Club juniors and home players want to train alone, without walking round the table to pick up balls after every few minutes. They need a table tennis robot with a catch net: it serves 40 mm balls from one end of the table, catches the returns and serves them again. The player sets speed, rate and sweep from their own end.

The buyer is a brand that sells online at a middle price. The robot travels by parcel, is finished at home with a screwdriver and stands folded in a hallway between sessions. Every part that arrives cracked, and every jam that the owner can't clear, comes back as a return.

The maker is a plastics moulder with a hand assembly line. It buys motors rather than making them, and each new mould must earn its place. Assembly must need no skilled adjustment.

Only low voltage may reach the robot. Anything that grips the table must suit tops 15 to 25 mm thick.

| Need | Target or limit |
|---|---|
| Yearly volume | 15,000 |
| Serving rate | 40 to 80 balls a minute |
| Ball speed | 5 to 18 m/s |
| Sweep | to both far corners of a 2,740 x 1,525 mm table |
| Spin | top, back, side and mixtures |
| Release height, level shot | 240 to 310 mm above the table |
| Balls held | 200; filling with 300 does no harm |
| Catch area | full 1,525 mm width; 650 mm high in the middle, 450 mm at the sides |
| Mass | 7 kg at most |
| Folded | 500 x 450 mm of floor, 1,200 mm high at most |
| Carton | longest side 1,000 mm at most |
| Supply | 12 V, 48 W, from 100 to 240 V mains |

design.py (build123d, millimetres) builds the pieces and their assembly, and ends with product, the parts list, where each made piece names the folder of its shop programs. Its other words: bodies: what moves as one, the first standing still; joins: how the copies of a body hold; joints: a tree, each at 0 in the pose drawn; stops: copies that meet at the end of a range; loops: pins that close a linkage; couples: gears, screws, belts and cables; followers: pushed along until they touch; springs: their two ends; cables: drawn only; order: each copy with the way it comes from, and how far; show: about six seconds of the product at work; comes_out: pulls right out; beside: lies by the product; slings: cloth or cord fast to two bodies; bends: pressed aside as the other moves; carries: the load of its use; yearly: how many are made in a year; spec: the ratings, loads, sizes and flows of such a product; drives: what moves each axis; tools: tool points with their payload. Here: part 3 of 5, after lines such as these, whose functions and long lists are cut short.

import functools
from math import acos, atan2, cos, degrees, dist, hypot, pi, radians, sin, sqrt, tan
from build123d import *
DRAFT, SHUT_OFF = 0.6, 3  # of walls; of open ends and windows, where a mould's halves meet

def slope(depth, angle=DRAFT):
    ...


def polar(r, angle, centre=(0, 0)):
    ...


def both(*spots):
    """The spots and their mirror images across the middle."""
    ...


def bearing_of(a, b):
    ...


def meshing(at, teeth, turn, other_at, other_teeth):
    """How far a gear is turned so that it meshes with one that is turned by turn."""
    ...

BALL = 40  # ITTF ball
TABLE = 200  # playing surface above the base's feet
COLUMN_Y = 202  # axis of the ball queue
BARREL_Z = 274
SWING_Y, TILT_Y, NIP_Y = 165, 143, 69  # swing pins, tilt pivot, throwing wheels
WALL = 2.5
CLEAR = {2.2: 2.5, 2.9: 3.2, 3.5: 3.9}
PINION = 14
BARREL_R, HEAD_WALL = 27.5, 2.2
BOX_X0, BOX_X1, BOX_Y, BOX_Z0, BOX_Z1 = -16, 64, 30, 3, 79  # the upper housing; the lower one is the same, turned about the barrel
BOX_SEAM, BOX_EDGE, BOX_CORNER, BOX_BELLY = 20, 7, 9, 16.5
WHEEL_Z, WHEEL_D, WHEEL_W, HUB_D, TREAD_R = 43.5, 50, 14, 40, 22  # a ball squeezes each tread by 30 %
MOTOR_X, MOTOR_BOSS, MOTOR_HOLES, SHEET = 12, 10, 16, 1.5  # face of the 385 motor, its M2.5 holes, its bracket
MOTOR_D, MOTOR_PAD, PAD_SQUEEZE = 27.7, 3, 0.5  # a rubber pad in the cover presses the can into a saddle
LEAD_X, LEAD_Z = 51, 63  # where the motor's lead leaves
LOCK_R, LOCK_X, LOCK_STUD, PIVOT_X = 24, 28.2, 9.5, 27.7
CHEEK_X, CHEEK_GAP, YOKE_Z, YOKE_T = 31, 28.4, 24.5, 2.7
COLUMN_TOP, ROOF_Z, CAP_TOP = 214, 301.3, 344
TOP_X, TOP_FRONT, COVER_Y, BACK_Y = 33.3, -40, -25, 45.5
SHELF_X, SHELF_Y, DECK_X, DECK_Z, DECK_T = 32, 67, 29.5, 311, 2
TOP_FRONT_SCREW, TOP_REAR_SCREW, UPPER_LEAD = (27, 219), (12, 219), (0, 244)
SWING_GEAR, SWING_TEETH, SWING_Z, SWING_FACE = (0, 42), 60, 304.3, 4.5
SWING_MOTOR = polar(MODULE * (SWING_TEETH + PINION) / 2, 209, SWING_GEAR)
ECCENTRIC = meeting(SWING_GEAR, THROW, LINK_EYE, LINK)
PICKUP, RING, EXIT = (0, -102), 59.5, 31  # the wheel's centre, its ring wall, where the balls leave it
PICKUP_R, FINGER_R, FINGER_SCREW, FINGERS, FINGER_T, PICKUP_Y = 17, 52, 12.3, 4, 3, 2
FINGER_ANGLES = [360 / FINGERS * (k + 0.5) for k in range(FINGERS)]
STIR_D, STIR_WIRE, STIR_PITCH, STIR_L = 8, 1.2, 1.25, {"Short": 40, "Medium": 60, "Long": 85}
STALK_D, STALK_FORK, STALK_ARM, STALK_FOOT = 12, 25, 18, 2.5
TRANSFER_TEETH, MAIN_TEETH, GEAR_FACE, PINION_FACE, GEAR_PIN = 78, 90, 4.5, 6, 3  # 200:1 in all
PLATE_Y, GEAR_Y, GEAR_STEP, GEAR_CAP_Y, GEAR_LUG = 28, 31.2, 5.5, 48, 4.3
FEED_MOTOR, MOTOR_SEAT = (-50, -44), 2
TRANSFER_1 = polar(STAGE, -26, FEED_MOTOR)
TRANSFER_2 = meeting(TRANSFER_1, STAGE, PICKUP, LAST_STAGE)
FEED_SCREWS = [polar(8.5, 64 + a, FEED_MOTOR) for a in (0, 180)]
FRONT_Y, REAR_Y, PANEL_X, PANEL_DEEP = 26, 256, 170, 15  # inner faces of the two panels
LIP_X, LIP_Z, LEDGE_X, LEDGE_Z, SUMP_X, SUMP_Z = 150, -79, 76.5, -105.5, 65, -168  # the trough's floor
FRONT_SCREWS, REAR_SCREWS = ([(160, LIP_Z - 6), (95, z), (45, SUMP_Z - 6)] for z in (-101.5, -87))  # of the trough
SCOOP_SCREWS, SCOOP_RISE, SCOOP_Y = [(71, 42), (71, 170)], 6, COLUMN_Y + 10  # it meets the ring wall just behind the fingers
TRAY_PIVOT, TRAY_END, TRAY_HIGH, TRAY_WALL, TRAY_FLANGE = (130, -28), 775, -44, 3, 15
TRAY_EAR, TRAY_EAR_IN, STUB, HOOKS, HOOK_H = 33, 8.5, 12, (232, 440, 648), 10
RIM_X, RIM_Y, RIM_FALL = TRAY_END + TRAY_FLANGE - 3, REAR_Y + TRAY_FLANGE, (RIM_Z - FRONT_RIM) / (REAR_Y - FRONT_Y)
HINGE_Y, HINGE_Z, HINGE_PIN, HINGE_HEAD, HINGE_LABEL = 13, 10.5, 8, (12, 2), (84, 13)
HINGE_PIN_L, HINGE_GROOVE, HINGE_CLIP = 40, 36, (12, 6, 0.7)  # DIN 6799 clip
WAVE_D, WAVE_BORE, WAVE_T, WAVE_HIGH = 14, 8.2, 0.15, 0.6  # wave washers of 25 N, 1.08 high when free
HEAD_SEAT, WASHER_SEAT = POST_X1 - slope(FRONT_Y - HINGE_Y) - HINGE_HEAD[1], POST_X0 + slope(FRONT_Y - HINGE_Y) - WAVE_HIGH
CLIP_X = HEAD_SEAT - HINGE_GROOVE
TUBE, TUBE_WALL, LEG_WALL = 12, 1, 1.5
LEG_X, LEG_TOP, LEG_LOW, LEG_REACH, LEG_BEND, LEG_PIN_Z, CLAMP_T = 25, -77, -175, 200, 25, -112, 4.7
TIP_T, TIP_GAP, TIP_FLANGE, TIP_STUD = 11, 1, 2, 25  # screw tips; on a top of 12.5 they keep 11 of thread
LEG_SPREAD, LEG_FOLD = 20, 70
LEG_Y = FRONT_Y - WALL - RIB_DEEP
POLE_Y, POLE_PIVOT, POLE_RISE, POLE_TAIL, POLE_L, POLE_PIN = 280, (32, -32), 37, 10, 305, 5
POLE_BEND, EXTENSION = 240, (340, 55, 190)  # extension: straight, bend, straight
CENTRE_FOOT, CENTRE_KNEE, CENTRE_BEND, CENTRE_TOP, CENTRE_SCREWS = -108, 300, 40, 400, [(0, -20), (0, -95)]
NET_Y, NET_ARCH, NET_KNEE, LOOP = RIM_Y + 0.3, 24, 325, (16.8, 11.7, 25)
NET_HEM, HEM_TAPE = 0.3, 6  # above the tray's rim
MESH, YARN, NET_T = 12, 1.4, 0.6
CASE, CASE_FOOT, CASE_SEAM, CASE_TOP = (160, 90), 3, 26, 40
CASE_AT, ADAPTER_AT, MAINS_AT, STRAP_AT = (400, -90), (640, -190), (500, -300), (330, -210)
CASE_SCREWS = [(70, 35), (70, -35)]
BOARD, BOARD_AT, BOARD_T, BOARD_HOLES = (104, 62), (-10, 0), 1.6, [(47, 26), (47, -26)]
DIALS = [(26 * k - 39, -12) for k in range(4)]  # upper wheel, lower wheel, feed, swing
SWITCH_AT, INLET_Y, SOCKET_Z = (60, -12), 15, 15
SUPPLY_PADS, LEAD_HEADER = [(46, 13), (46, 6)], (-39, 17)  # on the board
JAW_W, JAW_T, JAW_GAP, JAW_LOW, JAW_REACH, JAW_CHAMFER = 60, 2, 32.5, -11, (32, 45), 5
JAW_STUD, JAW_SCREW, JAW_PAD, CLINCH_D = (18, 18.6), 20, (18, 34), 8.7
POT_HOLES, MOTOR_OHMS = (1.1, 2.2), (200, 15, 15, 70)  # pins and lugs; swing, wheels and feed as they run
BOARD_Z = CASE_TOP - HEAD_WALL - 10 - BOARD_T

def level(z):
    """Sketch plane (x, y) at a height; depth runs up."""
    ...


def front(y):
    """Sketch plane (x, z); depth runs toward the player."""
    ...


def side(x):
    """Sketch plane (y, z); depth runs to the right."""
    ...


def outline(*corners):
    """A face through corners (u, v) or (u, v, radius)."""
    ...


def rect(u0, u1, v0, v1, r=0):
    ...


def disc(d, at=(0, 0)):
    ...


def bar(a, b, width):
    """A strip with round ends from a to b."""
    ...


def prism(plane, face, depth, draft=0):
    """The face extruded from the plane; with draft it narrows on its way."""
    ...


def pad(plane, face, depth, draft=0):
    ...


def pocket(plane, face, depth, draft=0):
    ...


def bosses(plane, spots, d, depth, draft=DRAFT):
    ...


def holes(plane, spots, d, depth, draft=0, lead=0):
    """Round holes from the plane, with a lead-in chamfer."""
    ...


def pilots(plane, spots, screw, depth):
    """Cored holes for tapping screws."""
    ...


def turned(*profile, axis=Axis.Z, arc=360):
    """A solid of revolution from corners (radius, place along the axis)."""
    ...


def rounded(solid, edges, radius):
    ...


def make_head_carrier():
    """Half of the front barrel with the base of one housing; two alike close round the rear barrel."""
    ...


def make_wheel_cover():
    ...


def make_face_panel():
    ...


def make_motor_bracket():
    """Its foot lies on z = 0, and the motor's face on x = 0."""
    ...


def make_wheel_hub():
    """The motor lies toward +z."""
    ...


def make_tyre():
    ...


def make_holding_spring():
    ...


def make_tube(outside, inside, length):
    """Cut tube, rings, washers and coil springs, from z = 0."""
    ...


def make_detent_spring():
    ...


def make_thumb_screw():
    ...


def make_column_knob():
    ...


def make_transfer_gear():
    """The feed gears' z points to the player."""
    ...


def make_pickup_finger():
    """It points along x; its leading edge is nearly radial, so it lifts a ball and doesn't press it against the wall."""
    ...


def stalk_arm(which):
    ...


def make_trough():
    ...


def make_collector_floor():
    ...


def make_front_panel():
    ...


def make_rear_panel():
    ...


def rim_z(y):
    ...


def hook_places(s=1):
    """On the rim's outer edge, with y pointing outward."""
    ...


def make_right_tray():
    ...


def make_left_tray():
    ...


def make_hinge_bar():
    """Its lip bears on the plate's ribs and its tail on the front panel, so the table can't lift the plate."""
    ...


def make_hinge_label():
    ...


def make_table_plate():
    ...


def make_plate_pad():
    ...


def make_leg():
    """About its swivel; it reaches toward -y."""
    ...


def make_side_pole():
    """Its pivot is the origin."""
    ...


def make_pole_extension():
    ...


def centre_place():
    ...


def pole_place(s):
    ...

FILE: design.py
def on_pole(place, straight, bend, share, beyond=0.0, inward=0.0):
    """A place on a pole: so far through its bend, beyond that, and toward the bend's inside."""
    return place * Pos(0, -POLE_BEND, straight) * Rot(bend * share, 0, 0) * Pos(0, POLE_BEND - inward, beyond)


def pole_tips():
    return [on_pole(centre_place(), CENTRE_KNEE - CENTRE_FOOT, CENTRE_BEND, 1, CENTRE_TOP)] + [on_pole(pole_place(s), POLE_L + EXTENSION[0], EXTENSION[1], 1, EXTENSION[2]) for s in (1, -1)]


def clipped(cell, rim, margin):
    """What lies of a polygon inside a convex, anticlockwise rim."""
    for (ax, ay), (bx, by) in zip(rim, rim[1:] + rim[:1]):
        depth = [((bx - ax) * (y - ay) - (by - ay) * (x - ax)) / hypot(bx - ax, by - ay) - margin for x, y in cell]
        kept = []
        for p, q, dp, dq in zip(cell, cell[1:] + cell[:1], depth, depth[1:] + depth[:1]):
            kept += [p] * (dp >= 0)
            if dp * dq < 0:
                kept.append((p[0] + (q[0] - p[0]) * dp / (dp - dq), p[1] + (q[1] - p[1]) * dp / (dp - dq)))
        cell = kept
    return cell


def net_panels(upper):
    """The flat panels on the right, above or below the side pole, each by its corners; the net hangs inside the poles, and its hem lies behind the tray's hooks."""
    ridge = lambda place, straight, bend, top: [on_pole(place, straight, bend, share, beyond, POLE_Y - NET_Y).position for share, beyond in ((0, 0), (1, 0), (1, top - 20))]
    _, neck, peak = ridge(centre_place(), CENTRE_KNEE - CENTRE_FOOT, CENTRE_BEND, CENTRE_TOP)
    knee, shoulder, tip = ridge(pole_place(1), POLE_L + EXTENSION[0], *EXTENSION[1:])
    nape, (heel, toe) = Vector(0, NET_Y, NET_KNEE), (Vector(RIM_X + 0.9, y, rim_z(y) + NET_HEM) for y in (NET_Y, FRONT_Y))
    root = Vector(POLE_PIVOT[0] + (NET_ARCH - POLE_PIVOT[1]) / tan(radians(POLE_RISE)), NET_Y, NET_ARCH)
    if upper:
        return (Vector(0, NET_Y, NET_ARCH), root, knee, nape), (nape, knee, neck), (neck, knee, shoulder), (neck, shoulder, peak), (peak, shoulder, tip)
    return (Vector(TRAY_PIVOT[0], NET_Y, heel.Z), heel, knee, root), (heel, shoulder, knee), (heel, tip, shoulder), (heel, toe, tip)


def net_plane(corners, s=1):
    a, b, c = (Vector(s * p.X, p.Y, p.Z) for p in corners[:3])
    return Plane(a, b - a, (b - a).cross(c - a))


def knit(corners):
    """A panel of hexagonal knit with a seam all round and a tape along its hem, in its own plane; turned over, it serves on the left."""
    rim = [tuple(net_plane(corners).to_local_coords(p))[:2] for p in corners]
    (u0, v0), (u1, v1) = ([f(p[k] for p in rim) for k in (0, 1)] for f in (min, max))
    row, openings, tape = MESH * sin(radians(60)), [], HEM_TAPE if corners[1].Z < NET_ARCH else v0
    for j in range(int((v1 - v0) / row) + 2):
        for i in range(int((u1 - u0) / MESH) + 2):
            cell = clipped([polar((MESH - YARN) / sqrt(3), 30 + 60 * k, (u0 + (i + j % 2 / 2) * MESH, v0 + j * row)) for k in range(6)], rim, NET_T + 0.3)
            cell = clipped(cell, [(u0, tape), (u1, tape), (u1, v1), (u0, v1)], 0)
            cell = [p for p, q in zip(cell, cell[1:] + cell[:1]) if dist(p, q) > 0.5]
            if sum(p[0] * q[1] - p[1] * q[0] for p, q in zip(cell, cell[1:] + cell[:1])) > MESH**2 / 10:
                openings.append(Wire.make_polygon([(*p, -NET_T / 2) for p in reversed(cell)]))
    return Solid.extrude(Face(Wire.make_polygon([(*p, -NET_T / 2) for p in clipped(rim, rim, NET_T / 2)]), openings), (0, 0, NET_T))


def make_net(s, upper):
    """A quarter of the net: panels sewn edge to edge, with webbing loops round the poles and the tray's hooks."""
    parts = [knit(corners).moved(net_plane(corners, s).location) for corners in net_panels(upper)]
    shift = LOOP[2] + 1
    seats = [on_pole(pole_place(s), POLE_L + EXTENSION[0], EXTENSION[1], share, beyond + upper * shift) for share, beyond in ((0, -70), (1, 10), (1, EXTENSION[2] - 80))]
    if upper:
        seats += [on_pole(centre_place(), CENTRE_KNEE - CENTRE_FOOT, CENTRE_BEND, share, beyond + s * shift / 2) for share, beyond in ((1, 20), (1, CENTRE_TOP / 2), (1, CENTRE_TOP - 70))]
    else:
        hook = lambda grow: rect(-10 - grow, 10 + grow, -2.6 - grow, -0.1 + grow)
        parts += [prism(level(HOOK_H - 6.5), hook(NET_T) - hook(0), 4).moved(place) for place in hook_places(s)]
    return Compound(parts + [make_tube(*LOOP).solid().moved(place) for place in seats])


# ---------------------------------------------------------------- control box


def case_body(z, depth, inset=0.0):
    w, h = CASE[0] / 2 - inset, CASE[1] / 2 - inset
    solid = prism(level(z), rect(-w, w, -h, h, 9 - inset), depth - inset * (1 if depth > 0 else -1), DRAFT)
    return rounded(solid, solid.edges().group_by(Axis.Z)[-1 if depth > 0 else 0], 3 - inset)


def make_control_base():
    with BuildPart() as base:
        add(case_body(CASE_SEAM, CASE_FOOT - CASE_SEAM))
        add(case_body(CASE_SEAM, CASE_FOOT - CASE_SEAM, HEAD_WALL), mode=Mode.SUBTRACT)
        bosses(level(CASE_SEAM), both(*CASE_SCREWS), 9.2, CASE_FOOT + 1 - CASE_SEAM, -1)
        holes(level(CASE_SEAM - 2), both(*CASE_SCREWS), 6, -CASE_SEAM, -1)
        holes(level(CASE_SEAM), both(*CASE_SCREWS), CLEAR[2.9], -2)
        holes(side(-CASE[0] / 2), [(0, SOCKET_Z)], 16.3, 4)  # GX16 socket
        holes(side(CASE[0] / 2), [(INLET_Y, SOCKET_Z)], 12.3, -4)  # M12 barrel socket
        holes(front(CASE[1] / 2), both(JAW_STUD), 3.4, 4)
    return base.part


def make_control_bracket():
    """A clamp for the table's side; its back lies on y = 0 and its studs on z = 0."""
    (short, long), floor, roof = JAW_REACH, JAW_LOW + JAW_T, JAW_LOW + JAW_T + JAW_GAP
    with BuildPart() as bracket:
        pad(side(-JAW_W / 2), outline((0, JAW_LOW, 2 * JAW_T), (short, JAW_LOW), (short, floor), (JAW_T, floor, JAW_T), (JAW_T, roof, JAW_T), (long, roof), (long, roof + JAW_T), (0, roof + JAW_T, 2 * JAW_T)), JAW_W)
        for reach, z in ((short, JAW_LOW), (long, roof)):
            for s in (1, -1):
                pocket(level(z), outline((s * (JAW_W / 2 - JAW_CHAMFER), reach), (s * JAW_W / 2, reach - JAW_CHAMFER), (s * JAW_W / 2, reach)), JAW_T)
        holes(front(0), both((JAW_STUD[0], 0)), 3, -JAW_T)
        holes(level(JAW_LOW), [(0, JAW_SCREW)], CLINCH_D, JAW_T)
    return bracket.part


def make_control_lid():
    ceiling, on_board = CASE_TOP - HEAD_WALL, lambda spots: [(BOARD_AT[0] + x, BOARD_AT[1] + y) for x, y in spots]
    with BuildPart() as lid:
        add(case_body(CASE_SEAM, CASE_TOP - CASE_SEAM))
        add(case_body(CASE_SEAM, CASE_TOP - CASE_SEAM, HEAD_WALL), mode=Mode.SUBTRACT)
        for spots, z in ((both(*CASE_SCREWS), CASE_SEAM), (on_board(both(*BOARD_HOLES)), BOARD_Z + BOARD_T)):
            bosses(level(z), spots, 5.8, ceiling - z, -DRAFT)
            pilots(level(z), spots, 2.9, ceiling - z)
        holes(level(ceiling), on_board(DIALS), 7.3, HEAD_WALL)
        x, y = SWITCH_AT
        pocket(level(ceiling), rect(x - 6.5, x + 6.5, y - 9.6, y + 9.6), HEAD_WALL)  # rocker switch 19.2 x 13
        for dial in on_board(DIALS):  # ticks of the four scales
            for k in range(-5, 6):
                pocket(level(CASE_TOP), bar(polar(9.6, 90 + 30 * k, dial), polar(11.6, 90 + 30 * k, dial), 1), -0.3)
    return lid.part


def pot_holes():
    """Three pins and two lugs of each potentiometer, with their diameters."""
    return [((x + u, y + v), d) for x, y in DIALS for (u, v), d in [((2.5 * k, -7.5), POT_HOLES[0]) for k in (-1, 0, 1)] + [((s * 4.8, 0), POT_HOLES[1]) for s in (1, -1)]]


def make_control_board():
    with BuildPart() as board:
        pad(level(0), rect(-BOARD[0] / 2, BOARD[0] / 2, -BOARD[1] / 2, BOARD[1] / 2), BOARD_T)
        holes(level(0), both(*BOARD_HOLES), 3.2, BOARD_T)
        holes(level(0), SUPPLY_PADS, 1.55, BOARD_T)
        for spot, d in pot_holes():
            holes(level(0), [spot], d, BOARD_T)
    return board.part


# ---------------------------------------------------------------- bought parts


def make_turned(*profile):
    with BuildPart() as part:
        add(turned(*profile))
    return part.part


def pan_head(across, high):
    add(turned((0, 0), (across / 2, 0), (across / 2, 0.55 * high), (0.33 * across, high), (0, high)))
    for turn in (0, 90):  # cross recess
        pocket(level(high), Rot(0, 0, turn) * rect(-0.26 * across, 0.26 * across, -0.06 * across, 0.06 * across), -0.6 * high)


@functools.cache
def make_tapping_screw(d, length):
    with BuildPart() as screw:
        add(turned((0, -length), (0.1 * d, -length), (d / 2, 0.8 * d - length), (d / 2, 0), (0, 0)))
        pan_head(1.9 * d, 0.83 * d)
    return screw.part


def make_pan_screw(d, length):
    across, high = {1.6: (3.2, 1.3), 2.5: (5, 2.1), 3: (5.6, 2.4), 4: (8, 3.1)}[d]
    with BuildPart() as screw:
        add(turned((0, -length), (0.38 * d, -length), (d / 2, 0.12 * d - length), (d / 2, 0), (0, 0)))
        pan_head(across, high)
    return screw.part


def make_hex_bolt(length):
    """M5."""
    with BuildPart() as bolt:
        add(turned((0, -length), (1.9, -length), (2.5, 0.6 - length), (2.5, 0), (0, 0)))
        with BuildSketch():
            RegularPolygon(4, 6, major_radius=False)
        extrude(amount=3.5)
    return bolt.part


def make_hex_nut(d, flats, high):
    with BuildPart() as nut:
        with BuildSketch():
            RegularPolygon(flats / 2, 6, major_radius=False)
            Circle(d / 2, mode=Mode.SUBTRACT)
        extrude(amount=high)
    return nut.part


def make_set_screw(length):
    """M5, with a flat point."""
    with BuildPart() as screw:
        add(turned((0, -length), (1.9, -length), (2.5, 0.6 - length), (2.5, 0), (0, 0)))
        with BuildSketch():
            RegularPolygon(1.25, 6, major_radius=False)
        extrude(amount=-1.6, mode=Mode.SUBTRACT)
    return screw.part


def make_wave_washer():
    """Three waves, at its working height."""
    wave = (WAVE_HIGH - WAVE_T) / 2
    rim = lambda d: Edge.make_spline([(*polar(d / 2, angle), wave + wave * cos(radians(3 * angle))) for angle in range(0, 360, 10)], periodic=True)
    with BuildPart() as washer:
        extrude(Face.make_surface_from_curves(rim(WAVE_BORE), rim(WAVE_D)), amount=WAVE_T, dir=(0, 0, 1))
    return washer.part


def make_clevis_pin():
    """Its head seats on z = 0."""
    r, (head, high), (_, groove, wide) = HINGE_PIN / 2, HINGE_HEAD, HINGE_CLIP
    return make_turned((0, high), (head / 2 - 0.5, high), (head / 2, high - 0.5), (head / 2, 0), (r, 0), (r, -HINGE_GROOVE), (groove / 2, -HINGE_GROOVE), (groove / 2, -HINGE_GROOVE - wide - 0.04),
                       (r, -HINGE_GROOVE - wide - 0.04), (r, 1 - HINGE_PIN_L), (r - 1, -HINGE_PIN_L), (0, -HINGE_PIN_L))


def make_e_clip(outside, groove, thick):
    """Open toward -x."""
    with BuildPart() as clip:
        pad(level(0), disc(outside) - disc(groove) - rect(-outside, 0, -0.44 * groove, 0.44 * groove), thick)
    return clip.part


def make_shoulder_screw():
    """Its shoulder's end is z = 0."""
    shoulder = CHEEK_X + 0.2 - PIVOT_X
    with BuildPart() as screw:
        add(turned((0, -4), (1.2, -4), (1.5, -3.7), (1.5, 0), (2, 0), (2, shoulder), (3.5, shoulder), (3.5, shoulder + 2.6), (3.1, shoulder + 3), (0, shoulder + 3)))
        with BuildSketch(level(shoulder + 3)):
            RegularPolygon(1, 6, major_radius=False)
        extrude(amount=-2, mode=Mode.SUBTRACT)
    return screw.part


def make_dowel(d, length):
    ease = d / 10
    return make_turned((0, 0), (d / 2 - ease, 0), (d / 2, ease), (d / 2, length - ease), (d / 2 - ease, length), (0, length))


def make_insert(d, length):
    return make_turned((d / 2, 0), (d / 2 + 0.5, 0), (d / 2 + 0.5, -length), (d / 2, -length))


def make_ball(d):
    with BuildPart() as ball:
        Sphere(d / 2)
    return ball.part


def make_can_motor(d, length, boss, holes_apart, thread, shaft):
    """Its face is z = 0."""
    with BuildPart() as motor:
        add(turned((0, -length - 2.5), (boss / 2, -length - 2.5), (boss / 2, -length), (d / 2 - 0.5, -length), (d / 2 - 0.5, 5.5 - length), (d / 2, 5.5 - length), (d / 2, 0, 0.9), (boss / 2, 0), (boss / 2, 2), (0, 2)))
        holes(level(2), [(0, 0)], shaft + 0.04, -5)
        holes(level(0), both((holes_apart / 2, 0)), thread, -3.6)
        for s in (1, -1):  # terminals
            pad(level(-length), rect(s * 0.33 * d - 0.2, s * 0.33 * d + 0.2, -1.4, 1.4), -5)
    return motor.part


def make_motor_shaft(d, flat, length, start):
    """Flatted toward +y from start on."""
    with BuildPart() as shaft:
        add(turned((0, -2.9), (d / 2, -2.9), (d / 2, length - 0.2), (d / 2 - 0.2, length), (0, length)))
        pocket(level(start), rect(-d, d, flat - d / 2, d), length)
    return shaft.part


def make_cord_bush(hole, flats, cord, panel):
    """Its head seats on z = 0."""
    with BuildPart() as bush:
        add(turned((cord / 2, 0), (hole / 2 - 0.1, 0), (hole / 2 - 0.1, -panel - 0.1), (hole / 2 + 0.4, -panel - 0.1), (hole / 2 - 0.9, -5), (cord / 2, -5)))
        add(prism(level(0), rect(-hole, hole, 0.1 - flats / 2, flats / 2 - 0.1), -5), mode=Mode.INTERSECT)
        add(turned((cord / 2, 0), (hole / 2 + 1.5, 0), (hole / 2 + 1.5, 3.5, 0.8), (cord / 2, 3.5)))
    return bush.part


def make_tube_insert():
    """M6, pressed into a tube that ends at z = 0."""
    bore = TUBE / 2 - LEG_WALL + 0.04
    return make_turned((3, TIP_FLANGE), (TUBE / 2, TIP_FLANGE), (TUBE / 2, 0), (bore, 0), (bore, -13), (bore - 0.5, -14), (3, -14))


def make_levelling_foot():
    """M6 x 25; the top of its base is z = 0."""
    with BuildPart() as foot:
        add(turned((0, -TIP_T), (11.9, -TIP_T), (12.5, 0.6 - TIP_T), (12.5, 4 - TIP_T, 1.6), (9, 4 - TIP_T), (7, -5), (3, -5), (3, TIP_STUD - 0.6), (2.4, TIP_STUD), (0, TIP_STUD)))
        with BuildSketch():
            RegularPolygon(6, 6, major_radius=False)
        extrude(amount=-5)
    return foot.part


def make_tube_cap(end):
    """Pushed over a tube that ends at z = 0."""
    return make_turned((0, 0), (TUBE / 2 - 0.1, 0), (TUBE / 2 - 0.1, -16), (TUBE / 2 + 2, -16), (TUBE / 2 + 2, end, 1.5), (0, end))


def make_dc_plug():
    """Its barrel's end is z = 0."""
    with BuildPart() as plug:
        add(turned((1.21, 0), (2.75, 0), (2.75, 10), (5, 10), (5, 30), (3, 42), (0, 42), (0, 10), (1.21, 10)))
    return plug.part


def make_adapter():
    with BuildPart() as adapter:
        pad(level(0), rect(-58, 58, -26, 26, 5), 32)
        fillet(adapter.edges().group_by(Axis.Z)[-1], 3)
    return adapter.part


def make_mains_plug():
    with BuildPart() as plug:
        pad(side(0), outline((-17.6, 7), (-11, 0), (11, 0), (17.6, 7), (11, 14), (-11, 14)), 38)
        bosses(side(0), both((9.5, 7)), 4, -19, 0)
    return plug.part


# ---------------------------------------------------------------- catalogue units
GEAR_MOTOR_MICRO_W = 12  # width
GEAR_MOTOR_MICRO_H = 10  # thickness over the flats
GEAR_MOTOR_MICRO_GEARS = 9  # gearbox length
GEAR_MOTOR_MICRO_CAN = 15  # motor length behind the gearbox

GEAR_MOTOR_MICRO_BACK = 27  # length behind the front, terminals or encoder included
GEAR_MOTOR_MICRO_SHAFT = 3  # shaft diameter
GEAR_MOTOR_MICRO_FLAT = 2.5  # shaft over its flat
GEAR_MOTOR_MICRO_SHAFT_L = 10  # shaft length from the front
GEAR_MOTOR_MICRO_BOSS = 4  # boss round the shaft, diameter
GEAR_MOTOR_MICRO_BOSS_H = 0.8  # boss height
GEAR_MOTOR_MICRO_APART = 9  # the two M1.6 threads, centre to centre
GEAR_MOTOR_MICRO_ENCODER = 0  # width of the encoder's board, 0 without


def make_gear_motor_micro_motor():
    end = -GEAR_MOTOR_MICRO_GEARS - GEAR_MOTOR_MICRO_CAN
    top = Align.CENTER, Align.CENTER, Align.MAX
    with BuildPart() as motor:
        Box(GEAR_MOTOR_MICRO_W, GEAR_MOTOR_MICRO_H, 1.5, align=top)  # front plate
        with Locations((0, 0, -GEAR_MOTOR_MICRO_GEARS + 1)):
            Box(GEAR_MOTOR_MICRO_W, GEAR_MOTOR_MICRO_H, 1, align=top)
        with Locations((GEAR_MOTOR_MICRO_W / 2 - 1.1, 1.1 - GEAR_MOTOR_MICRO_H / 2, -0.5), (1.1 - GEAR_MOTOR_MICRO_W / 2, GEAR_MOTOR_MICRO_H / 2 - 1.1, -0.5)):
            Cylinder(1, GEAR_MOTOR_MICRO_GEARS - 1, align=top)  # posts between the plates
        with Locations((-1.8, -1.8, 0.8 - GEAR_MOTOR_MICRO_GEARS)):
            Cylinder(2.9, 3.2, align=(Align.CENTER, Align.CENTER, Align.MIN))  # a middle gear
        Cylinder(GEAR_MOTOR_MICRO_BOSS / 2, GEAR_MOTOR_MICRO_BOSS_H, align=(Align.CENTER, Align.CENTER, Align.MIN))
        Cylinder(GEAR_MOTOR_MICRO_SHAFT / 2 + 0.03, 4, mode=Mode.SUBTRACT)
        with Locations((-GEAR_MOTOR_MICRO_APART / 2, 0, 0), (GEAR_MOTOR_MICRO_APART / 2, 0, 0)):
            Cylinder(0.8, 4, mode=Mode.SUBTRACT)
        with BuildSketch(Plane.XY.offset(-GEAR_MOTOR_MICRO_GEARS)):
            Circle(GEAR_MOTOR_MICRO_W / 2)
            Rectangle(GEAR_MOTOR_MICRO_W + 1, GEAR_MOTOR_MICRO_H, mode=Mode.INTERSECT)
        extrude(amount=-GEAR_MOTOR_MICRO_CAN)
        with Locations((0, 0, end)):
            Cylinder(2.5, 1, align=top)  # rear bearing
        with Locations((-4, 0, end), (4, 0, end)):
            Box(0.4, 1.8, 3, align=top)  # terminals
        if GEAR_MOTOR_MICRO_ENCODER:
            with Locations((0, 0, end - 2)):
                Box(GEAR_MOTOR_MICRO_ENCODER, GEAR_MOTOR_MICRO_H, 1, align=top)
                Cylinder(0.5, 4, align=top)
            with Locations((0, 0, -GEAR_MOTOR_MICRO_BACK)):
                Cylinder(3.8, 3, align=(Align.CENTER, Align.CENTER, Align.MIN))  # magnet on the motor's rear shaft
    return motor.part


def make_gear_motor_micro_shaft():
    with BuildPart() as shaft:
        with Locations((0, 0, -4.5)):
            Cylinder(GEAR_MOTOR_MICRO_SHAFT / 2, GEAR_MOTOR_MICRO_SHAFT_L + 4.5, align=(Align.CENTER, Align.CENTER, Align.MIN))
        with Locations((0, GEAR_MOTOR_MICRO_FLAT - GEAR_MOTOR_MICRO_SHAFT / 2, GEAR_MOTOR_MICRO_BOSS_H + 0.2)):
            Box(GEAR_MOTOR_MICRO_SHAFT, GEAR_MOTOR_MICRO_SHAFT, GEAR_MOTOR_MICRO_SHAFT_L, align=(Align.CENTER, Align.MIN, Align.MIN), mode=Mode.SUBTRACT)
        with BuildSketch(Plane.XY.offset(-4.5)):
            Circle(3.3)
            with PolarLocations(3.5, 22):
                Rectangle(0.9, 0.5)  # teeth of the last gear
        extrude(amount=2.8)
    return shaft.part


PCB_POTENTIOMETER_W = 9.5  # body width
PCB_POTENTIOMETER_FRONT = 10  # panel's back above the board
PCB_POTENTIOMETER_BUSH = 7  # bush thread, major diameter
PCB_POTENTIOMETER_BUSH_L = 5  # bush length from the panel's back
PCB_POTENTIOMETER_SHAFT = 6  # shaft diameter
PCB_POTENTIOMETER_LEN = 15  # shaft's end from the panel's back
PCB_POTENTIOMETER_FLATS = [[4.5, 7]]  # flat on a D shaft: thickness left, length
PCB_POTENTIOMETER_SPLINES = []  # teeth round a splined, split shaft
PCB_POTENTIOMETER_PIN_Y = 7.5  # pins from the shaft's axis
PCB_POTENTIOMETER_PIN = 2.5  # pin spacing
PCB_POTENTIOMETER_PEG = 9.6  # distance between the two holding lugs, level with the shaft
PCB_POTENTIOMETER_PANEL = 1.6  # panel thickness for which the nut is drawn


def make_pcb_potentiometer_body():
    with BuildPart() as body:
        with Locations((0, -0.3, PCB_POTENTIOMETER_FRONT / 2)):
            Box(PCB_POTENTIOMETER_W, 10.6, PCB_POTENTIOMETER_FRONT)
        fillet(body.edges().filter_by(Axis.Z), 0.8)
        with Locations((0, -PCB_POTENTIOMETER_PIN_Y / 2 - 1.8, PCB_POTENTIOMETER_FRONT - 5)):
            Box(PCB_POTENTIOMETER_W - 1, PCB_POTENTIOMETER_PIN_Y - 3, 1.6)  # the track's board, with the pins riveted on
        with Locations(*[(k * PCB_POTENTIOMETER_PIN, -PCB_POTENTIOMETER_PIN_Y, (PCB_POTENTIOMETER_FRONT - 8.5) / 2) for k in (-1, 0, 1)]):
            Box(0.9, 0.5, PCB_POTENTIOMETER_FRONT - 1.5)
        with Locations(*[(s * PCB_POTENTIOMETER_PEG / 2, 0, (PCB_POTENTIOMETER_FRONT - 3.5) / 2) for s in (-1, 1)]):
            Box(0.8, 1.8, PCB_POTENTIOMETER_FRONT + 3.5)  # holding lugs of the front plate
        with Locations((0, 0, PCB_POTENTIOMETER_FRONT + PCB_POTENTIOMETER_BUSH_L / 2)):
            Cylinder(PCB_POTENTIOMETER_BUSH / 2, PCB_POTENTIOMETER_BUSH_L)
        chamfer(body.edges().sort_by(Axis.Z)[-1], 0.3)
        with Locations((0, 0, PCB_POTENTIOMETER_FRONT - 2)):
            Cylinder(PCB_POTENTIOMETER_SHAFT / 2 + 0.06, 20, align=(Align.CENTER, Align.CENTER, Align.MIN), mode=Mode.SUBTRACT)
    return body.part


def make_pcb_potentiometer_shaft():
    with BuildPart() as shaft:
        with Locations((0, 0, PCB_POTENTIOMETER_FRONT + PCB_POTENTIOMETER_LEN / 2 - 0.9)):
            Cylinder(PCB_POTENTIOMETER_SHAFT / 2, PCB_POTENTIOMETER_LEN + 1.8)
        chamfer(shaft.edges().sort_by(Axis.Z)[-1], 0.5)
        for thick, length in PCB_POTENTIOMETER_FLATS:
            with Locations((0, thick - PCB_POTENTIOMETER_SHAFT / 2 + 5, PCB_POTENTIOMETER_FRONT + PCB_POTENTIOMETER_LEN - length / 2)):
                Box(10, 10, length, mode=Mode.SUBTRACT)
        for teeth in PCB_POTENTIOMETER_SPLINES:
            with Locations((0, 0, PCB_POTENTIOMETER_FRONT + PCB_POTENTIOMETER_LEN - 3.5)):
                Box(1, 10, 7, mode=Mode.SUBTRACT)  # the split lets the knob spring on
                with PolarLocations(PCB_POTENTIOMETER_SHAFT / 2, teeth, start_angle=180 / teeth):
                    Box(0.5, 0.4, 7, mode=Mode.SUBTRACT)
    return shaft.part


def make_pcb_potentiometer_nut():
    with BuildPart() as nut:
        with BuildSketch(Plane.XY.offset(PCB_POTENTIOMETER_FRONT + PCB_POTENTIOMETER_PANEL)):
            RegularPolygon(PCB_POTENTIOMETER_BUSH / 2 + 1.5, 6, major_radius=False)
        extrude(amount=2)
        with Locations((0, 0, PCB_POTENTIOMETER_FRONT + PCB_POTENTIOMETER_PANEL)):
            Cylinder(PCB_POTENTIOMETER_BUSH / 2 + 0.03, 10, mode=Mode.SUBTRACT)
    return nut.part


CONTROL_KNOB_D = 15  # grip diameter
CONTROL_KNOB_SKIRT = 15  # diameter of the skirt, or of the grip where there is none
CONTROL_KNOB_H = 16  # height
CONTROL_KNOB_SHAFT = 6  # bore
CONTROL_KNOB_FLAT = 4.5  # from the flat to the far side of the bore; over SHAFT where there is no flat
CONTROL_KNOB_TEETH = 0  # teeth of the shaft's knurl, 0 for a smooth shaft
CONTROL_KNOB_DEPTH = 13  # how far the shaft enters, from the underside
CONTROL_KNOB_NUT = 12  # diameter of the hollow that covers the shaft's nut
CONTROL_KNOB_NUT_H = 2.5  # depth of that hollow
CONTROL_KNOB_FLUTES = 18  # flutes round the grip


def make_control_knob_knob():
    low = Align.CENTER, Align.CENTER, Align.MIN
    with BuildPart() as knob:
        Cylinder(CONTROL_KNOB_SKIRT / 2, 1.5, align=low)
        with Locations((0, 0, 1.5)):
            Cone(CONTROL_KNOB_SKIRT / 2, CONTROL_KNOB_D / 2, 1.5, align=low) if CONTROL_KNOB_SKIRT > CONTROL_KNOB_D else Cylinder(CONTROL_KNOB_D / 2, 1.5, align=low)
        with BuildSketch(Plane.XY.offset(3)):
            Circle(CONTROL_KNOB_D / 2)
            with PolarLocations(CONTROL_KNOB_D / 2 + 0.25, CONTROL_KNOB_FLUTES, 180 / CONTROL_KNOB_FLUTES):
                Circle(0.055 * CONTROL_KNOB_D + 0.1, mode=Mode.SUBTRACT)
        extrude(amount=CONTROL_KNOB_H - 4)
        with Locations((0, 0, CONTROL_KNOB_H - 1)):
            Cone(CONTROL_KNOB_D / 2, CONTROL_KNOB_D / 2 - 0.8, 1, align=low)
        Cylinder(CONTROL_KNOB_NUT / 2, CONTROL_KNOB_NUT_H, align=low, mode=Mode.SUBTRACT)
        if CONTROL_KNOB_NUT > 11:  # larger knobs are hollow round the hub
            with BuildSketch():
                Circle(CONTROL_KNOB_NUT / 2)
                Circle(4.75, mode=Mode.SUBTRACT)
            extrude(amount=CONTROL_KNOB_H - 2.5, mode=Mode.SUBTRACT)
        with BuildSketch():
            Circle(CONTROL_KNOB_SHAFT / 2)
            with Locations((0, CONTROL_KNOB_FLAT)):
                Rectangle(CONTROL_KNOB_SHAFT, CONTROL_KNOB_SHAFT, mode=Mode.SUBTRACT)  # the shaft's flat
            for k in range(CONTROL_KNOB_TEETH):
                with PolarLocations(CONTROL_KNOB_SHAFT / 2, 1, 20 * k):
                    Rectangle(0.4, 0.4, rotation=45)
        extrude(amount=CONTROL_KNOB_DEPTH, mode=Mode.SUBTRACT)
        with Locations((0, 0.25 * CONTROL_KNOB_D, CONTROL_KNOB_H - 0.4)):
            Box(1.2, 0.3 * CONTROL_KNOB_D, 0.4, align=low, mode=Mode.SUBTRACT)  # room for the mark
    return knob.part


ROCKER_SWITCH_L = 21  # rim length, in front of the panel
ROCKER_SWITCH_W = 15  # rim width
ROCKER_SWITCH_RIM = 2  # rim thickness
ROCKER_SWITCH_CUT_L = 19.2  # cut-out length
ROCKER_SWITCH_CUT_W = 13  # cut-out width
ROCKER_SWITCH_PANEL_MIN = 0.8  # thinnest panel
ROCKER_SWITCH_PANEL_MAX = 2.5  # thickest panel
ROCKER_SWITCH_DEPTH = 12.5  # body depth behind the panel's front, without the tabs
ROCKER_SWITCH_TILT = 10  # tilt of the rocker to either side
ROCKER_SWITCH_TAB_W = 4.8  # width of the push-on tabs
ROCKER_SWITCH_TAB_L = 7.5  # length of the tabs
ROCKER_SWITCH_TABS = [[0, 0], [7, 0]]  # tabs' places, x and y


def make_rocker_switch_housing():
    with BuildPart() as housing:
        with Locations((0, 0, ROCKER_SWITCH_RIM / 2)):
            Box(ROCKER_SWITCH_L, ROCKER_SWITCH_W, ROCKER_SWITCH_RIM)
        fillet(housing.edges().filter_by(Axis.Z), 1)
        chamfer(housing.faces().sort_by(Axis.Z)[-1].edges(), 0.5)
        with Locations((0, 0, -ROCKER_SWITCH_DEPTH / 2)):
            Box(ROCKER_SWITCH_CUT_L - 0.3, ROCKER_SWITCH_CUT_W - 0.3, ROCKER_SWITCH_DEPTH)
        with BuildSketch(Plane.XZ):  # snap wedges at both ends; their slopes take every panel thickness
            end = ROCKER_SWITCH_CUT_L / 2 - 0.2
            Polygon((end, -ROCKER_SWITCH_PANEL_MIN), (end + 0.75, -ROCKER_SWITCH_PANEL_MAX - 0.4), (end, -ROCKER_SWITCH_DEPTH * 0.65), align=None)
            mirror(about=Plane.YZ)
        extrude(amount=ROCKER_SWITCH_CUT_W * 0.22, both=True)
        with Locations((0, 0, -2.5 - ROCKER_SWITCH_L / 10)):  # well for the rocker
            Box(ROCKER_SWITCH_CUT_L - 2.3, ROCKER_SWITCH_CUT_W - 1.7, ROCKER_SWITCH_L, align=(Align.CENTER, Align.CENTER, Align.MIN), mode=Mode.SUBTRACT)
        with Locations(Location((0, 0, ROCKER_SWITCH_RIM / 2), (90, 0, 0))):
            Cylinder(0.65, ROCKER_SWITCH_CUT_W - 0.8, mode=Mode.SUBTRACT)  # the rocker's pivots snap in here
        with Locations(*[(x, y, -ROCKER_SWITCH_DEPTH - ROCKER_SWITCH_TAB_L / 2) for x, y in ROCKER_SWITCH_TABS]):
            Box(0.8, ROCKER_SWITCH_TAB_W, ROCKER_SWITCH_TAB_L)
        with Locations(*[Location((x, y, -ROCKER_SWITCH_DEPTH - ROCKER_SWITCH_TAB_L * 0.6), (0, 90, 0)) for x, y in ROCKER_SWITCH_TABS]):
            Cylinder(ROCKER_SWITCH_TAB_W / 7, 2, mode=Mode.SUBTRACT)
    return housing.part


def make_rocker_switch_rocker():
    r, slope = ROCKER_SWITCH_CUT_L / 2 - 1.3, tan(radians(ROCKER_SWITCH_TILT))
    top = ROCKER_SWITCH_RIM / 2 + 0.3  # height of the V's bottom above the pivot
    with BuildPart() as level:
        with BuildSketch(Plane.XZ):
            Circle(r)
            Polygon((0, top), (r, top + r * slope), (r, -2), (-r, -2), (-r, top + r * slope), align=None, mode=Mode.INTERSECT)
        extrude(amount=ROCKER_SWITCH_CUT_W / 2 - 1, both=True)
        with Locations(Location((0, 0, 0), (90, 0, 0))):
            Cylinder(0.6, ROCKER_SWITCH_CUT_W - 0.9)
        with BuildSketch(Plane(Location((0.55 * r, 0, top + 0.55 * r * slope), (0, -ROCKER_SWITCH_TILT, 0)))):
            Rectangle(r * 0.4, 0.6)  # I: on
        extrude(amount=-0.2, mode=Mode.SUBTRACT)
        with BuildSketch(Plane(Location((-0.55 * r, 0, top + 0.55 * r * slope), (0, ROCKER_SWITCH_TILT, 0)))):
            Circle(r * 0.2)  # O: off
            Circle(r * 0.2 - 0.5, mode=Mode.SUBTRACT)
        extrude(amount=-0.2, mode=Mode.SUBTRACT)
    with BuildPart() as rocker:
        with Locations(Location((0, 0, ROCKER_SWITCH_RIM / 2), (0, -ROCKER_SWITCH_TILT, 0))):
            add(level.part)
    return rocker.part


DC_PANEL_SOCKET_PIN = 2.45  # centre pin
DC_PANEL_SOCKET_MOUTH = 6.3  # opening for the plug
DC_PANEL_SOCKET_FLANGE = 13.8  # flange diameter
DC_PANEL_SOCKET_FLANGE_H = 2  # flange height
DC_PANEL_SOCKET_NECK = 12  # major diameter of the neck's thread
DC_PANEL_SOCKET_FLATS = 11  # across the neck's two flats
DC_PANEL_SOCKET_LEN = 14  # neck length behind the panel's front
DC_PANEL_SOCKET_DEEP = 10  # depth that the plug enters
DC_PANEL_SOCKET_PANEL = 2  # panel thickness as drawn
DC_PANEL_SOCKET_NUT = 14  # nut, across flats
DC_PANEL_SOCKET_NUT_H = 4.3  # nut height
DC_PANEL_SOCKET_TAGS = [[0, 0], [0, -4], [0, 4]]  # solder tags, as [x, y]: centre pin, sleeve, switch
DC_PANEL_SOCKET_TAG = [2.2, 0.4, 4.5]  # tag: width, thickness, length


def make_dc_panel_socket_body():
    with BuildPart() as body:
        Cylinder(DC_PANEL_SOCKET_NECK / 2, DC_PANEL_SOCKET_LEN, align=(Align.CENTER, Align.CENTER, Align.MAX))
        Box(DC_PANEL_SOCKET_NECK, DC_PANEL_SOCKET_FLATS, 2 * DC_PANEL_SOCKET_LEN, mode=Mode.INTERSECT)  # two flats keep it from turning
        Cylinder(DC_PANEL_SOCKET_FLANGE / 2, DC_PANEL_SOCKET_FLANGE_H, align=(Align.CENTER, Align.CENTER, Align.MIN))
        chamfer(body.edges().group_by(Axis.Z)[-1], 0.5)
        with Locations((0, 0, DC_PANEL_SOCKET_FLANGE_H)):
            Cylinder(DC_PANEL_SOCKET_MOUTH / 2, DC_PANEL_SOCKET_DEEP, align=(Align.CENTER, Align.CENTER, Align.MAX), mode=Mode.SUBTRACT)
    return body.part


def make_dc_panel_socket_metal():
    wide, thick, long = DC_PANEL_SOCKET_TAG
    with BuildPart() as metal:
        with Locations((0, 0, DC_PANEL_SOCKET_FLANGE_H - DC_PANEL_SOCKET_DEEP)):
            Cylinder(DC_PANEL_SOCKET_PIN / 2, DC_PANEL_SOCKET_DEEP - 1, align=(Align.CENTER, Align.CENTER, Align.MIN))
        fillet(metal.edges().group_by(Axis.Z)[-1], 0.3 * DC_PANEL_SOCKET_PIN)
        for x, y in DC_PANEL_SOCKET_TAGS:
            with Locations((x, y, -DC_PANEL_SOCKET_LEN - long / 2)):
                Box(wide, thick, long)
            with Locations(Location((x, y, -DC_PANEL_SOCKET_LEN - 0.65 * long), (90, 0, 0))):
                Cylinder(0.28 * wide, 2, mode=Mode.SUBTRACT)  # wire eye
    return metal.part


def make_dc_panel_socket_nut():
    with BuildPart() as nut:
        with BuildSketch(Plane.XY.offset(-DC_PANEL_SOCKET_PANEL)):
            RegularPolygon(DC_PANEL_SOCKET_NUT / 2, 6, major_radius=False, rotation=30)
            Circle(DC_PANEL_SOCKET_NECK / 2 + 0.02, mode=Mode.SUBTRACT)
        extrude(amount=-DC_PANEL_SOCKET_NUT_H)
    return nut.part


CIRCULAR_GX_RING = 6  # pins on the circle
CIRCULAR_GX_MID = 1  # pins in the middle, 0 or 1
CIRCULAR_GX_PC = 7.6  # pins' circle
CIRCULAR_GX_PIND = 1  # pin diameter
CIRCULAR_GX_THREAD = 16  # thread, pitch 1 mm
CIRCULAR_GX_FRONT = 11.5  # from the panel's back to the front end
CIRCULAR_GX_FLANGE = 19  # flange diameter
CIRCULAR_GX_FT = 2.5  # flange thickness
CIRCULAR_GX_REAR = 16  # diameter behind the flange
CIRCULAR_GX_BACK = 7.5  # from the panel's back to the insert's end
CIRCULAR_GX_CUP = 4.5  # length of the solder cups
CIRCULAR_GX_L = 23.5  # length overall
CIRCULAR_GX_INSIDE = 13.2  # bore for the plug
CIRCULAR_GX_NUT = 18  # nut across flats
CIRCULAR_GX_NUTT = 2  # nut thickness


def make_circular_gx_shell():
    with BuildPart() as shell:
        with BuildSketch(Plane.XY.offset(-CIRCULAR_GX_BACK)):
            Circle(CIRCULAR_GX_REAR / 2)
        extrude(amount=CIRCULAR_GX_BACK)
        with BuildSketch(Plane.XY.offset(-CIRCULAR_GX_FT)):
            Circle(CIRCULAR_GX_FLANGE / 2)
        extrude(amount=CIRCULAR_GX_FT)
        with BuildSketch():
            Circle(CIRCULAR_GX_THREAD / 2)
        extrude(amount=CIRCULAR_GX_FRONT)
        chamfer(shell.faces().sort_by(Axis.Z)[-1].edges(), 0.4)
        Cylinder(CIRCULAR_GX_INSIDE / 2, 3 * CIRCULAR_GX_L, mode=Mode.SUBTRACT)
        with Locations((0, CIRCULAR_GX_INSIDE / 2, 0)):  # the slot for the plug's key
            Box(2.2, 1.2, CIRCULAR_GX_FRONT + 1, align=(Align.CENTER, Align.CENTER, Align.MIN), mode=Mode.SUBTRACT)
    return shell.part


def make_circular_gx_insert():
    with BuildPart() as insert:
        with Locations((0, 0, -CIRCULAR_GX_BACK)):
            Cylinder(CIRCULAR_GX_INSIDE / 2 - 0.03, CIRCULAR_GX_BACK + 1, align=(Align.CENTER, Align.CENTER, Align.MIN))
        with PolarLocations(CIRCULAR_GX_PC / 2, CIRCULAR_GX_RING, start_angle=90 + 180 / CIRCULAR_GX_RING):
            Cylinder(CIRCULAR_GX_PIND / 2 + 0.03, 3 * CIRCULAR_GX_L, mode=Mode.SUBTRACT)
        if CIRCULAR_GX_MID:
            Cylinder(CIRCULAR_GX_PIND / 2 + 0.03, 3 * CIRCULAR_GX_L, mode=Mode.SUBTRACT)
    return insert.part


def make_circular_gx_pins():
    with BuildPart() as pins:
        with BuildSketch(Plane.XY.offset(-CIRCULAR_GX_BACK - CIRCULAR_GX_CUP)) as ends:
            with PolarLocations(CIRCULAR_GX_PC / 2, CIRCULAR_GX_RING, start_angle=90 + 180 / CIRCULAR_GX_RING):
                Circle(CIRCULAR_GX_PIND / 2)
            if CIRCULAR_GX_MID:
                Circle(CIRCULAR_GX_PIND / 2)
        extrude(amount=CIRCULAR_GX_L - 2)
        chamfer(pins.faces().group_by(Axis.Z)[-1].edges(), 0.2 * CIRCULAR_GX_PIND)
        with BuildSketch(Plane.XY.offset(-CIRCULAR_GX_BACK - CIRCULAR_GX_CUP)):  # hollow ends for the solder
            with PolarLocations(CIRCULAR_GX_PC / 2, CIRCULAR_GX_RING, start_angle=90 + 180 / CIRCULAR_GX_RING):
                Circle(0.32 * CIRCULAR_GX_PIND)
            if CIRCULAR_GX_MID:
                Circle(0.32 * CIRCULAR_GX_PIND)
        extrude(amount=CIRCULAR_GX_CUP - 0.5, mode=Mode.SUBTRACT)
    return pins.part


def make_circular_gx_nut():
    with BuildPart() as nut:
        with BuildSketch(Plane.XY.offset(2)):
            RegularPolygon(CIRCULAR_GX_NUT / 2, 6, major_radius=False)
            Circle(CIRCULAR_GX_THREAD / 2 + 0.04, mode=Mode.SUBTRACT)
        extrude(amount=CIRCULAR_GX_NUTT)
    return nut.part


CIRCULAR_GX_PLUG_RING = 6  # contacts on the circle
CIRCULAR_GX_PLUG_MID = 1  # contacts in the middle, 0 or 1
CIRCULAR_GX_PLUG_PC = 7.6  # contacts' circle
CIRCULAR_GX_PLUG_PIND = 1  # pin diameter of the socket
CIRCULAR_GX_PLUG_THREAD = 16  # ring thread, pitch 1 mm
CIRCULAR_GX_PLUG_RINGD = 19  # ring diameter
CIRCULAR_GX_PLUG_RINGZ = 3.5  # from the front end to the ring
CIRCULAR_GX_PLUG_STOP = 10.5  # from the front end to the socket's end, plugged in
CIRCULAR_GX_PLUG_SLEEVE = 12.9  # diameter that enters the socket
CIRCULAR_GX_PLUG_BODY = 17  # body diameter
CIRCULAR_GX_PLUG_L = 39  # length without cable
CIRCULAR_GX_PLUG_CABLE = 7  # thickest cable


def make_circular_gx_plug_body():
    back = CIRCULAR_GX_PLUG_STOP + 3.7
    with BuildPart() as body:
        Cylinder(CIRCULAR_GX_PLUG_SLEEVE / 2, back, align=(Align.CENTER, Align.CENTER, Align.MIN))
        with Locations((0, 0, CIRCULAR_GX_PLUG_STOP + 0.2)):  # keeps the ring on
            Cylinder(CIRCULAR_GX_PLUG_SLEEVE / 2 + 0.7, 1.3, align=(Align.CENTER, Align.CENTER, Align.MIN))
        with Locations((0, CIRCULAR_GX_PLUG_SLEEVE / 2 - 0.2, 0)):  # the key
            Box(1.8, 0.9, CIRCULAR_GX_PLUG_STOP, align=(Align.CENTER, Align.CENTER, Align.MIN))
        with BuildSketch(Plane.XZ):
            Polygon((0, back), (CIRCULAR_GX_PLUG_BODY / 2, back), (CIRCULAR_GX_PLUG_BODY / 2, CIRCULAR_GX_PLUG_L - 11), (CIRCULAR_GX_PLUG_CABLE / 2 + 2, CIRCULAR_GX_PLUG_L - 8), (CIRCULAR_GX_PLUG_CABLE / 2 + 2, CIRCULAR_GX_PLUG_L), (0, CIRCULAR_GX_PLUG_L), align=None)
        revolve(axis=Axis.Z)
        with Locations((0, 0, CIRCULAR_GX_PLUG_L - 3.5)):  # the cable clamp: two ears, drawn together by two screws
            Box(CIRCULAR_GX_PLUG_BODY, 5, 5)
            Box(CIRCULAR_GX_PLUG_BODY + 1, 1.2, 8, mode=Mode.SUBTRACT)
        with Locations(*[Location((s * (CIRCULAR_GX_PLUG_BODY / 2 - 1.6), -2.5, CIRCULAR_GX_PLUG_L - 3.5), (90, 0, 0)) for s in (-1, 1)]):
            Cylinder(1.5, 1.2, align=(Align.CENTER, Align.CENTER, Align.MIN))
        with Locations(*[(s * (CIRCULAR_GX_PLUG_BODY / 2 - 1.6), -3.7, CIRCULAR_GX_PLUG_L - 3.5) for s in (-1, 1)]):
            Box(3, 1.2, 0.6, mode=Mode.SUBTRACT)
        Cylinder(CIRCULAR_GX_PLUG_CABLE / 2, 3 * CIRCULAR_GX_PLUG_L, mode=Mode.SUBTRACT)
        Cylinder(CIRCULAR_GX_PLUG_SLEEVE / 2 - 0.7, back, align=(Align.CENTER, Align.CENTER, Align.MIN), mode=Mode.SUBTRACT)
    return body.part


def make_circular_gx_plug_ring():
    with BuildPart() as ring:
        with BuildSketch(Plane.XY.offset(CIRCULAR_GX_PLUG_RINGZ)):
            Circle(CIRCULAR_GX_PLUG_RINGD / 2)
            with PolarLocations(CIRCULAR_GX_PLUG_RINGD / 2, 30):  # the grip
                Rectangle(0.7, 0.8, mode=Mode.SUBTRACT)
        extrude(amount=CIRCULAR_GX_PLUG_STOP + 3.6 - CIRCULAR_GX_PLUG_RINGZ)
        Cylinder(CIRCULAR_GX_PLUG_THREAD / 2 + 0.04, CIRCULAR_GX_PLUG_STOP + 1.6, align=(Align.CENTER, Align.CENTER, Align.MIN), mode=Mode.SUBTRACT)
        Cylinder(CIRCULAR_GX_PLUG_SLEEVE / 2 + 0.1, 3 * CIRCULAR_GX_PLUG_L, mode=Mode.SUBTRACT)
    return ring.part


def make_circular_gx_plug_insert():
    with BuildPart() as insert:
        with BuildSketch(Plane.XY.offset(0.4)):
            Circle(CIRCULAR_GX_PLUG_SLEEVE / 2 - 0.73)
            with PolarLocations(CIRCULAR_GX_PLUG_PC / 2, CIRCULAR_GX_PLUG_RING, start_angle=90 + 180 / CIRCULAR_GX_PLUG_RING):
                Circle(CIRCULAR_GX_PLUG_PIND / 2 + 0.38, mode=Mode.SUBTRACT)
            if CIRCULAR_GX_PLUG_MID:
                Circle(CIRCULAR_GX_PLUG_PIND / 2 + 0.38, mode=Mode.SUBTRACT)
        extrude(amount=CIRCULAR_GX_PLUG_STOP + 2)
    return insert.part


def make_circular_gx_plug_contacts():
    with BuildPart() as contacts:
        for size, mode, depth in ((CIRCULAR_GX_PLUG_PIND / 2 + 0.35, Mode.ADD, CIRCULAR_GX_PLUG_STOP + 2), (CIRCULAR_GX_PLUG_PIND / 2 + 0.03, Mode.SUBTRACT, CIRCULAR_GX_PLUG_STOP)):
            with BuildSketch(Plane.XY.offset(0.6)):
                with PolarLocations(CIRCULAR_GX_PLUG_PC / 2, CIRCULAR_GX_PLUG_RING, start_angle=90 + 180 / CIRCULAR_GX_PLUG_RING):
                    Circle(size)
                if CIRCULAR_GX_PLUG_MID:
                    Circle(size)
            extrude(amount=depth, mode=mode)
    return contacts.part


CLAMP_SCREW_D = 6  # thread diameter, major
CLAMP_SCREW_L = 20  # length under the head
CLAMP_SCREW_HEAD = 24  # head diameter
CLAMP_SCREW_K = 5  # height of the knurled disc
CLAMP_SCREW_N = 69  # grooves of the knurl


def make_clamp_screw():
    with BuildPart() as screw:
        add(turned((0, -CLAMP_SCREW_L), (CLAMP_SCREW_D / 2 - 0.6, -CLAMP_SCREW_L), (CLAMP_SCREW_D / 2, 0.6 - CLAMP_SCREW_L), (CLAMP_SCREW_D / 2, 0), (CLAMP_SCREW_HEAD / 2 - 0.6, 0), (CLAMP_SCREW_HEAD / 2, 0.6),
                   (CLAMP_SCREW_HEAD / 2, CLAMP_SCREW_K - 0.6), (CLAMP_SCREW_HEAD / 2 - 0.6, CLAMP_SCREW_K), (0, CLAMP_SCREW_K)))
        with Locations((0, 0, CLAMP_SCREW_K / 2)), PolarLocations(CLAMP_SCREW_HEAD / 2, CLAMP_SCREW_N):
            Box(0.6, 0.6, CLAMP_SCREW_K, rotation=(0, 0, 45), mode=Mode.SUBTRACT)  # straight knurl
    return screw.part


# ---------------------------------------------------------------- places
UP, DOWN, RIGHT, LEFT, REAR, FORE = (0, 0, 1), (0, 0, -1), (1, 0, 0), (-1, 0, 0), (0, 1, 0), (0, -1, 0)
BASE, COLUMN, CONTROL = Pos(0, 0, TABLE), Pos(0, COLUMN_Y, TABLE), Pos(*CASE_AT, 0)
SWING, NECK, HEAD = (Pos(0, y, TABLE + BARREL_Z) for y in (SWING_Y, TILT_Y, NIP_Y))
HALVES = [HEAD, HEAD * Rot(0, 180, 0)]  # upper, lower
SIDES = (1, -1)  # right, left


def seat(x, y, z, way=UP, turn=0):
    """A place whose z axis points that way."""
    return Plane((x, y, z), REAR if abs(way[0]) > 0.9 else RIGHT, way).location * Rot(0, 0, turn)


def upright(spot, y, way=FORE, turn=0):
    return seat(spot[0], y, spot[1], way, turn)


def point(frame, x=0, y=0, z=0):
    return list((frame * Pos(x, y, z)).position)


def heading(frame, way=UP):
    return list((frame * Pos(*way)).position - frame.position)


LEAN = slope(1)
MOTORS = [half * seat(MOTOR_X, 0, WHEEL_Z, LEFT) for half in HALVES]
WHEELS = [half * seat(0, 0, WHEEL_Z, RIGHT, 180) for half in HALVES]
HEAD_BUSH = upright((LEAD_X, LEAD_Z), BOX_Y - slope(LEAD_Z - BOX_SEAM), (0, 1, LEAN))
UPPER_BUSH = upright(UPPER_LEAD, BACK_Y + WALL - slope(UPPER_LEAD[1] - COLUMN_TOP), (0, 1, LEAN))
TRANSFER_2_TURN = meshing(PICKUP, MAIN_TEETH, 0, TRANSFER_2, PINION)
TRANSFER_1_TURN = meshing(TRANSFER_2, TRANSFER_TEETH, TRANSFER_2_TURN, TRANSFER_1, PINION)
FEED_TURN = meshing(TRANSFER_1, TRANSFER_TEETH, TRANSFER_1_TURN, FEED_MOTOR, PINION)
CRANK_TURN = bearing_of(SWING_GEAR, ECCENTRIC)
SWING_TURN = meshing(SWING_GEAR, SWING_TEETH, CRANK_TURN, SWING_MOTOR, PINION)
FEED_FACE = COLUMN * upright(FEED_MOTOR, PLATE_Y, REAR, -bearing_of(FEED_MOTOR, FEED_SCREWS[0]))
SWING_FACE_AT = COLUMN * seat(*SWING_MOTOR, DECK_Z + DECK_T, DOWN)
WHEEL_FACE = COLUMN * upright(PICKUP, PICKUP_Y)
FINGER_SEATS = [WHEEL_FACE * Rot(0, 0, a) for a in FINGER_ANGLES]
STALK = WHEEL_FACE * Pos(0, 0, FINGER_T)
STIR_SEATS = [STALK * stalk_arm(which) * Pos(0, 0, STALK_ARM) for which in STIR_L]
LEGS = [BASE * seat(s * LEG_X, LEG_Y, 0, UP, s * LEG_SPREAD) for s in SIDES]
POLES = [BASE * pole_place(s) for s in SIDES]
BOARD_SEAT = CONTROL * Pos(*BOARD_AT, BOARD_Z)
POTS = [BOARD_SEAT * Pos(*dial, BOARD_T) for dial in DIALS]
END_WALL = CASE[0] / 2 - slope(CASE_SEAM - SOCKET_Z)
OUTLET = CONTROL * seat(HEAD_WALL - END_WALL, 0, SOCKET_Z, (-1, 0, -LEAN))
LEAD_PLUG = OUTLET * Pos(0, 0, 1)
INLET = CONTROL * seat(END_WALL, INLET_Y, SOCKET_Z, (1, 0, -LEAN))
JAW = CONTROL * Pos(0, CASE[1] / 2 - slope(CASE_SEAM - JAW_STUD[1]), JAW_STUD[1]) * Rot(-DRAFT, 0, 0)
SWITCH = CONTROL * seat(*SWITCH_AT, CASE_TOP, UP, 90)

if __name__ == "__main__":
    carrier, cover, panel, bracket, hub, tyre = make_head_carrier(), make_wheel_cover(), make_face_panel(), make_motor_bracket(), make_wheel_hub(), make_tyre()
    throw_motor, throw_shaft = make_can_motor(MOTOR_D, 37.8, MOTOR_BOSS, MOTOR_HOLES, 2.5, 2.3), make_motor_shaft(2.3, 2, 12, 2.5)
    holding_spring, detent_spring, transfer, finger = make_holding_spring(), make_detent_spring(), make_transfer_gear(), make_pickup_finger()
    short, long, small, stout = make_tapping_screw(2.9, 9.5), make_tapping_screw(2.9, 13), make_tapping_screw(2.2, 9.5), make_tapping_screw(3.5, 13)
    thumb, knob, leg, pole, extension, ball = make_thumb_screw(), make_column_knob(), make_leg(), make_side_pole(), make_pole_extension(), make_ball(BALL)
    pot, dial, foot = make_pcb_potentiometer_body(), make_control_knob_knob(), make_turned((0, 0), (5, 0), (4.2, -CASE_FOOT), (0, -CASE_FOOT))
    assembly = Compound(children=[
        BASE * make_trough(),  # Trough-1
        BASE * make_front_panel(),  # Front panel-1
        BASE * make_rear_panel(),  # Rear panel-1
        *[BASE * upright(spot, y, way) * stout for y, way, spots in ((FRONT_Y - WALL, FORE, FRONT_SCREWS), (REAR_Y + WALL, REAR, REAR_SCREWS)) for spot in both(*spots)],  # Trough screw
        BASE * make_collector_floor(),  # Collector floor-1
        *[BASE * Pos(*spot, LEDGE_Z + WALL) * short for spot in both(*SCOOP_SCREWS)],  # Floor screw
        BASE * make_right_tray(),  # Right tray-1
        BASE * make_left_tray(),  # Left tray-1
        BASE * make_hinge_bar(),  # Hinge bar-1
        BASE * seat(0, HINGE_Y / 2, 2 * HINGE_Z - slope(FRONT_Y - HINGE_Y / 2), (0, -LEAN, 1)) * make_hinge_label(),  # Hinge label-1
        *[BASE * seat(s * HEAD_SEAT, HINGE_Y, HINGE_Z, (s, 0, 0)) * make_clevis_pin() for s in SIDES],  # Hinge pin
        *[BASE * seat(s * WASHER_SEAT, HINGE_Y, HINGE_Z, (s, 0, 0)) * make_wave_washer() for s in SIDES],  # Hinge washer
        *[BASE * seat(s * CLIP_X, HINGE_Y, HINGE_Z, (-s, 0, 0)) * make_e_clip(*HINGE_CLIP) for s in SIDES],  # Hinge clip
        BASE * make_table_plate(),  # Table plate-1
        BASE * make_plate_pad(),  # Plate pad-1
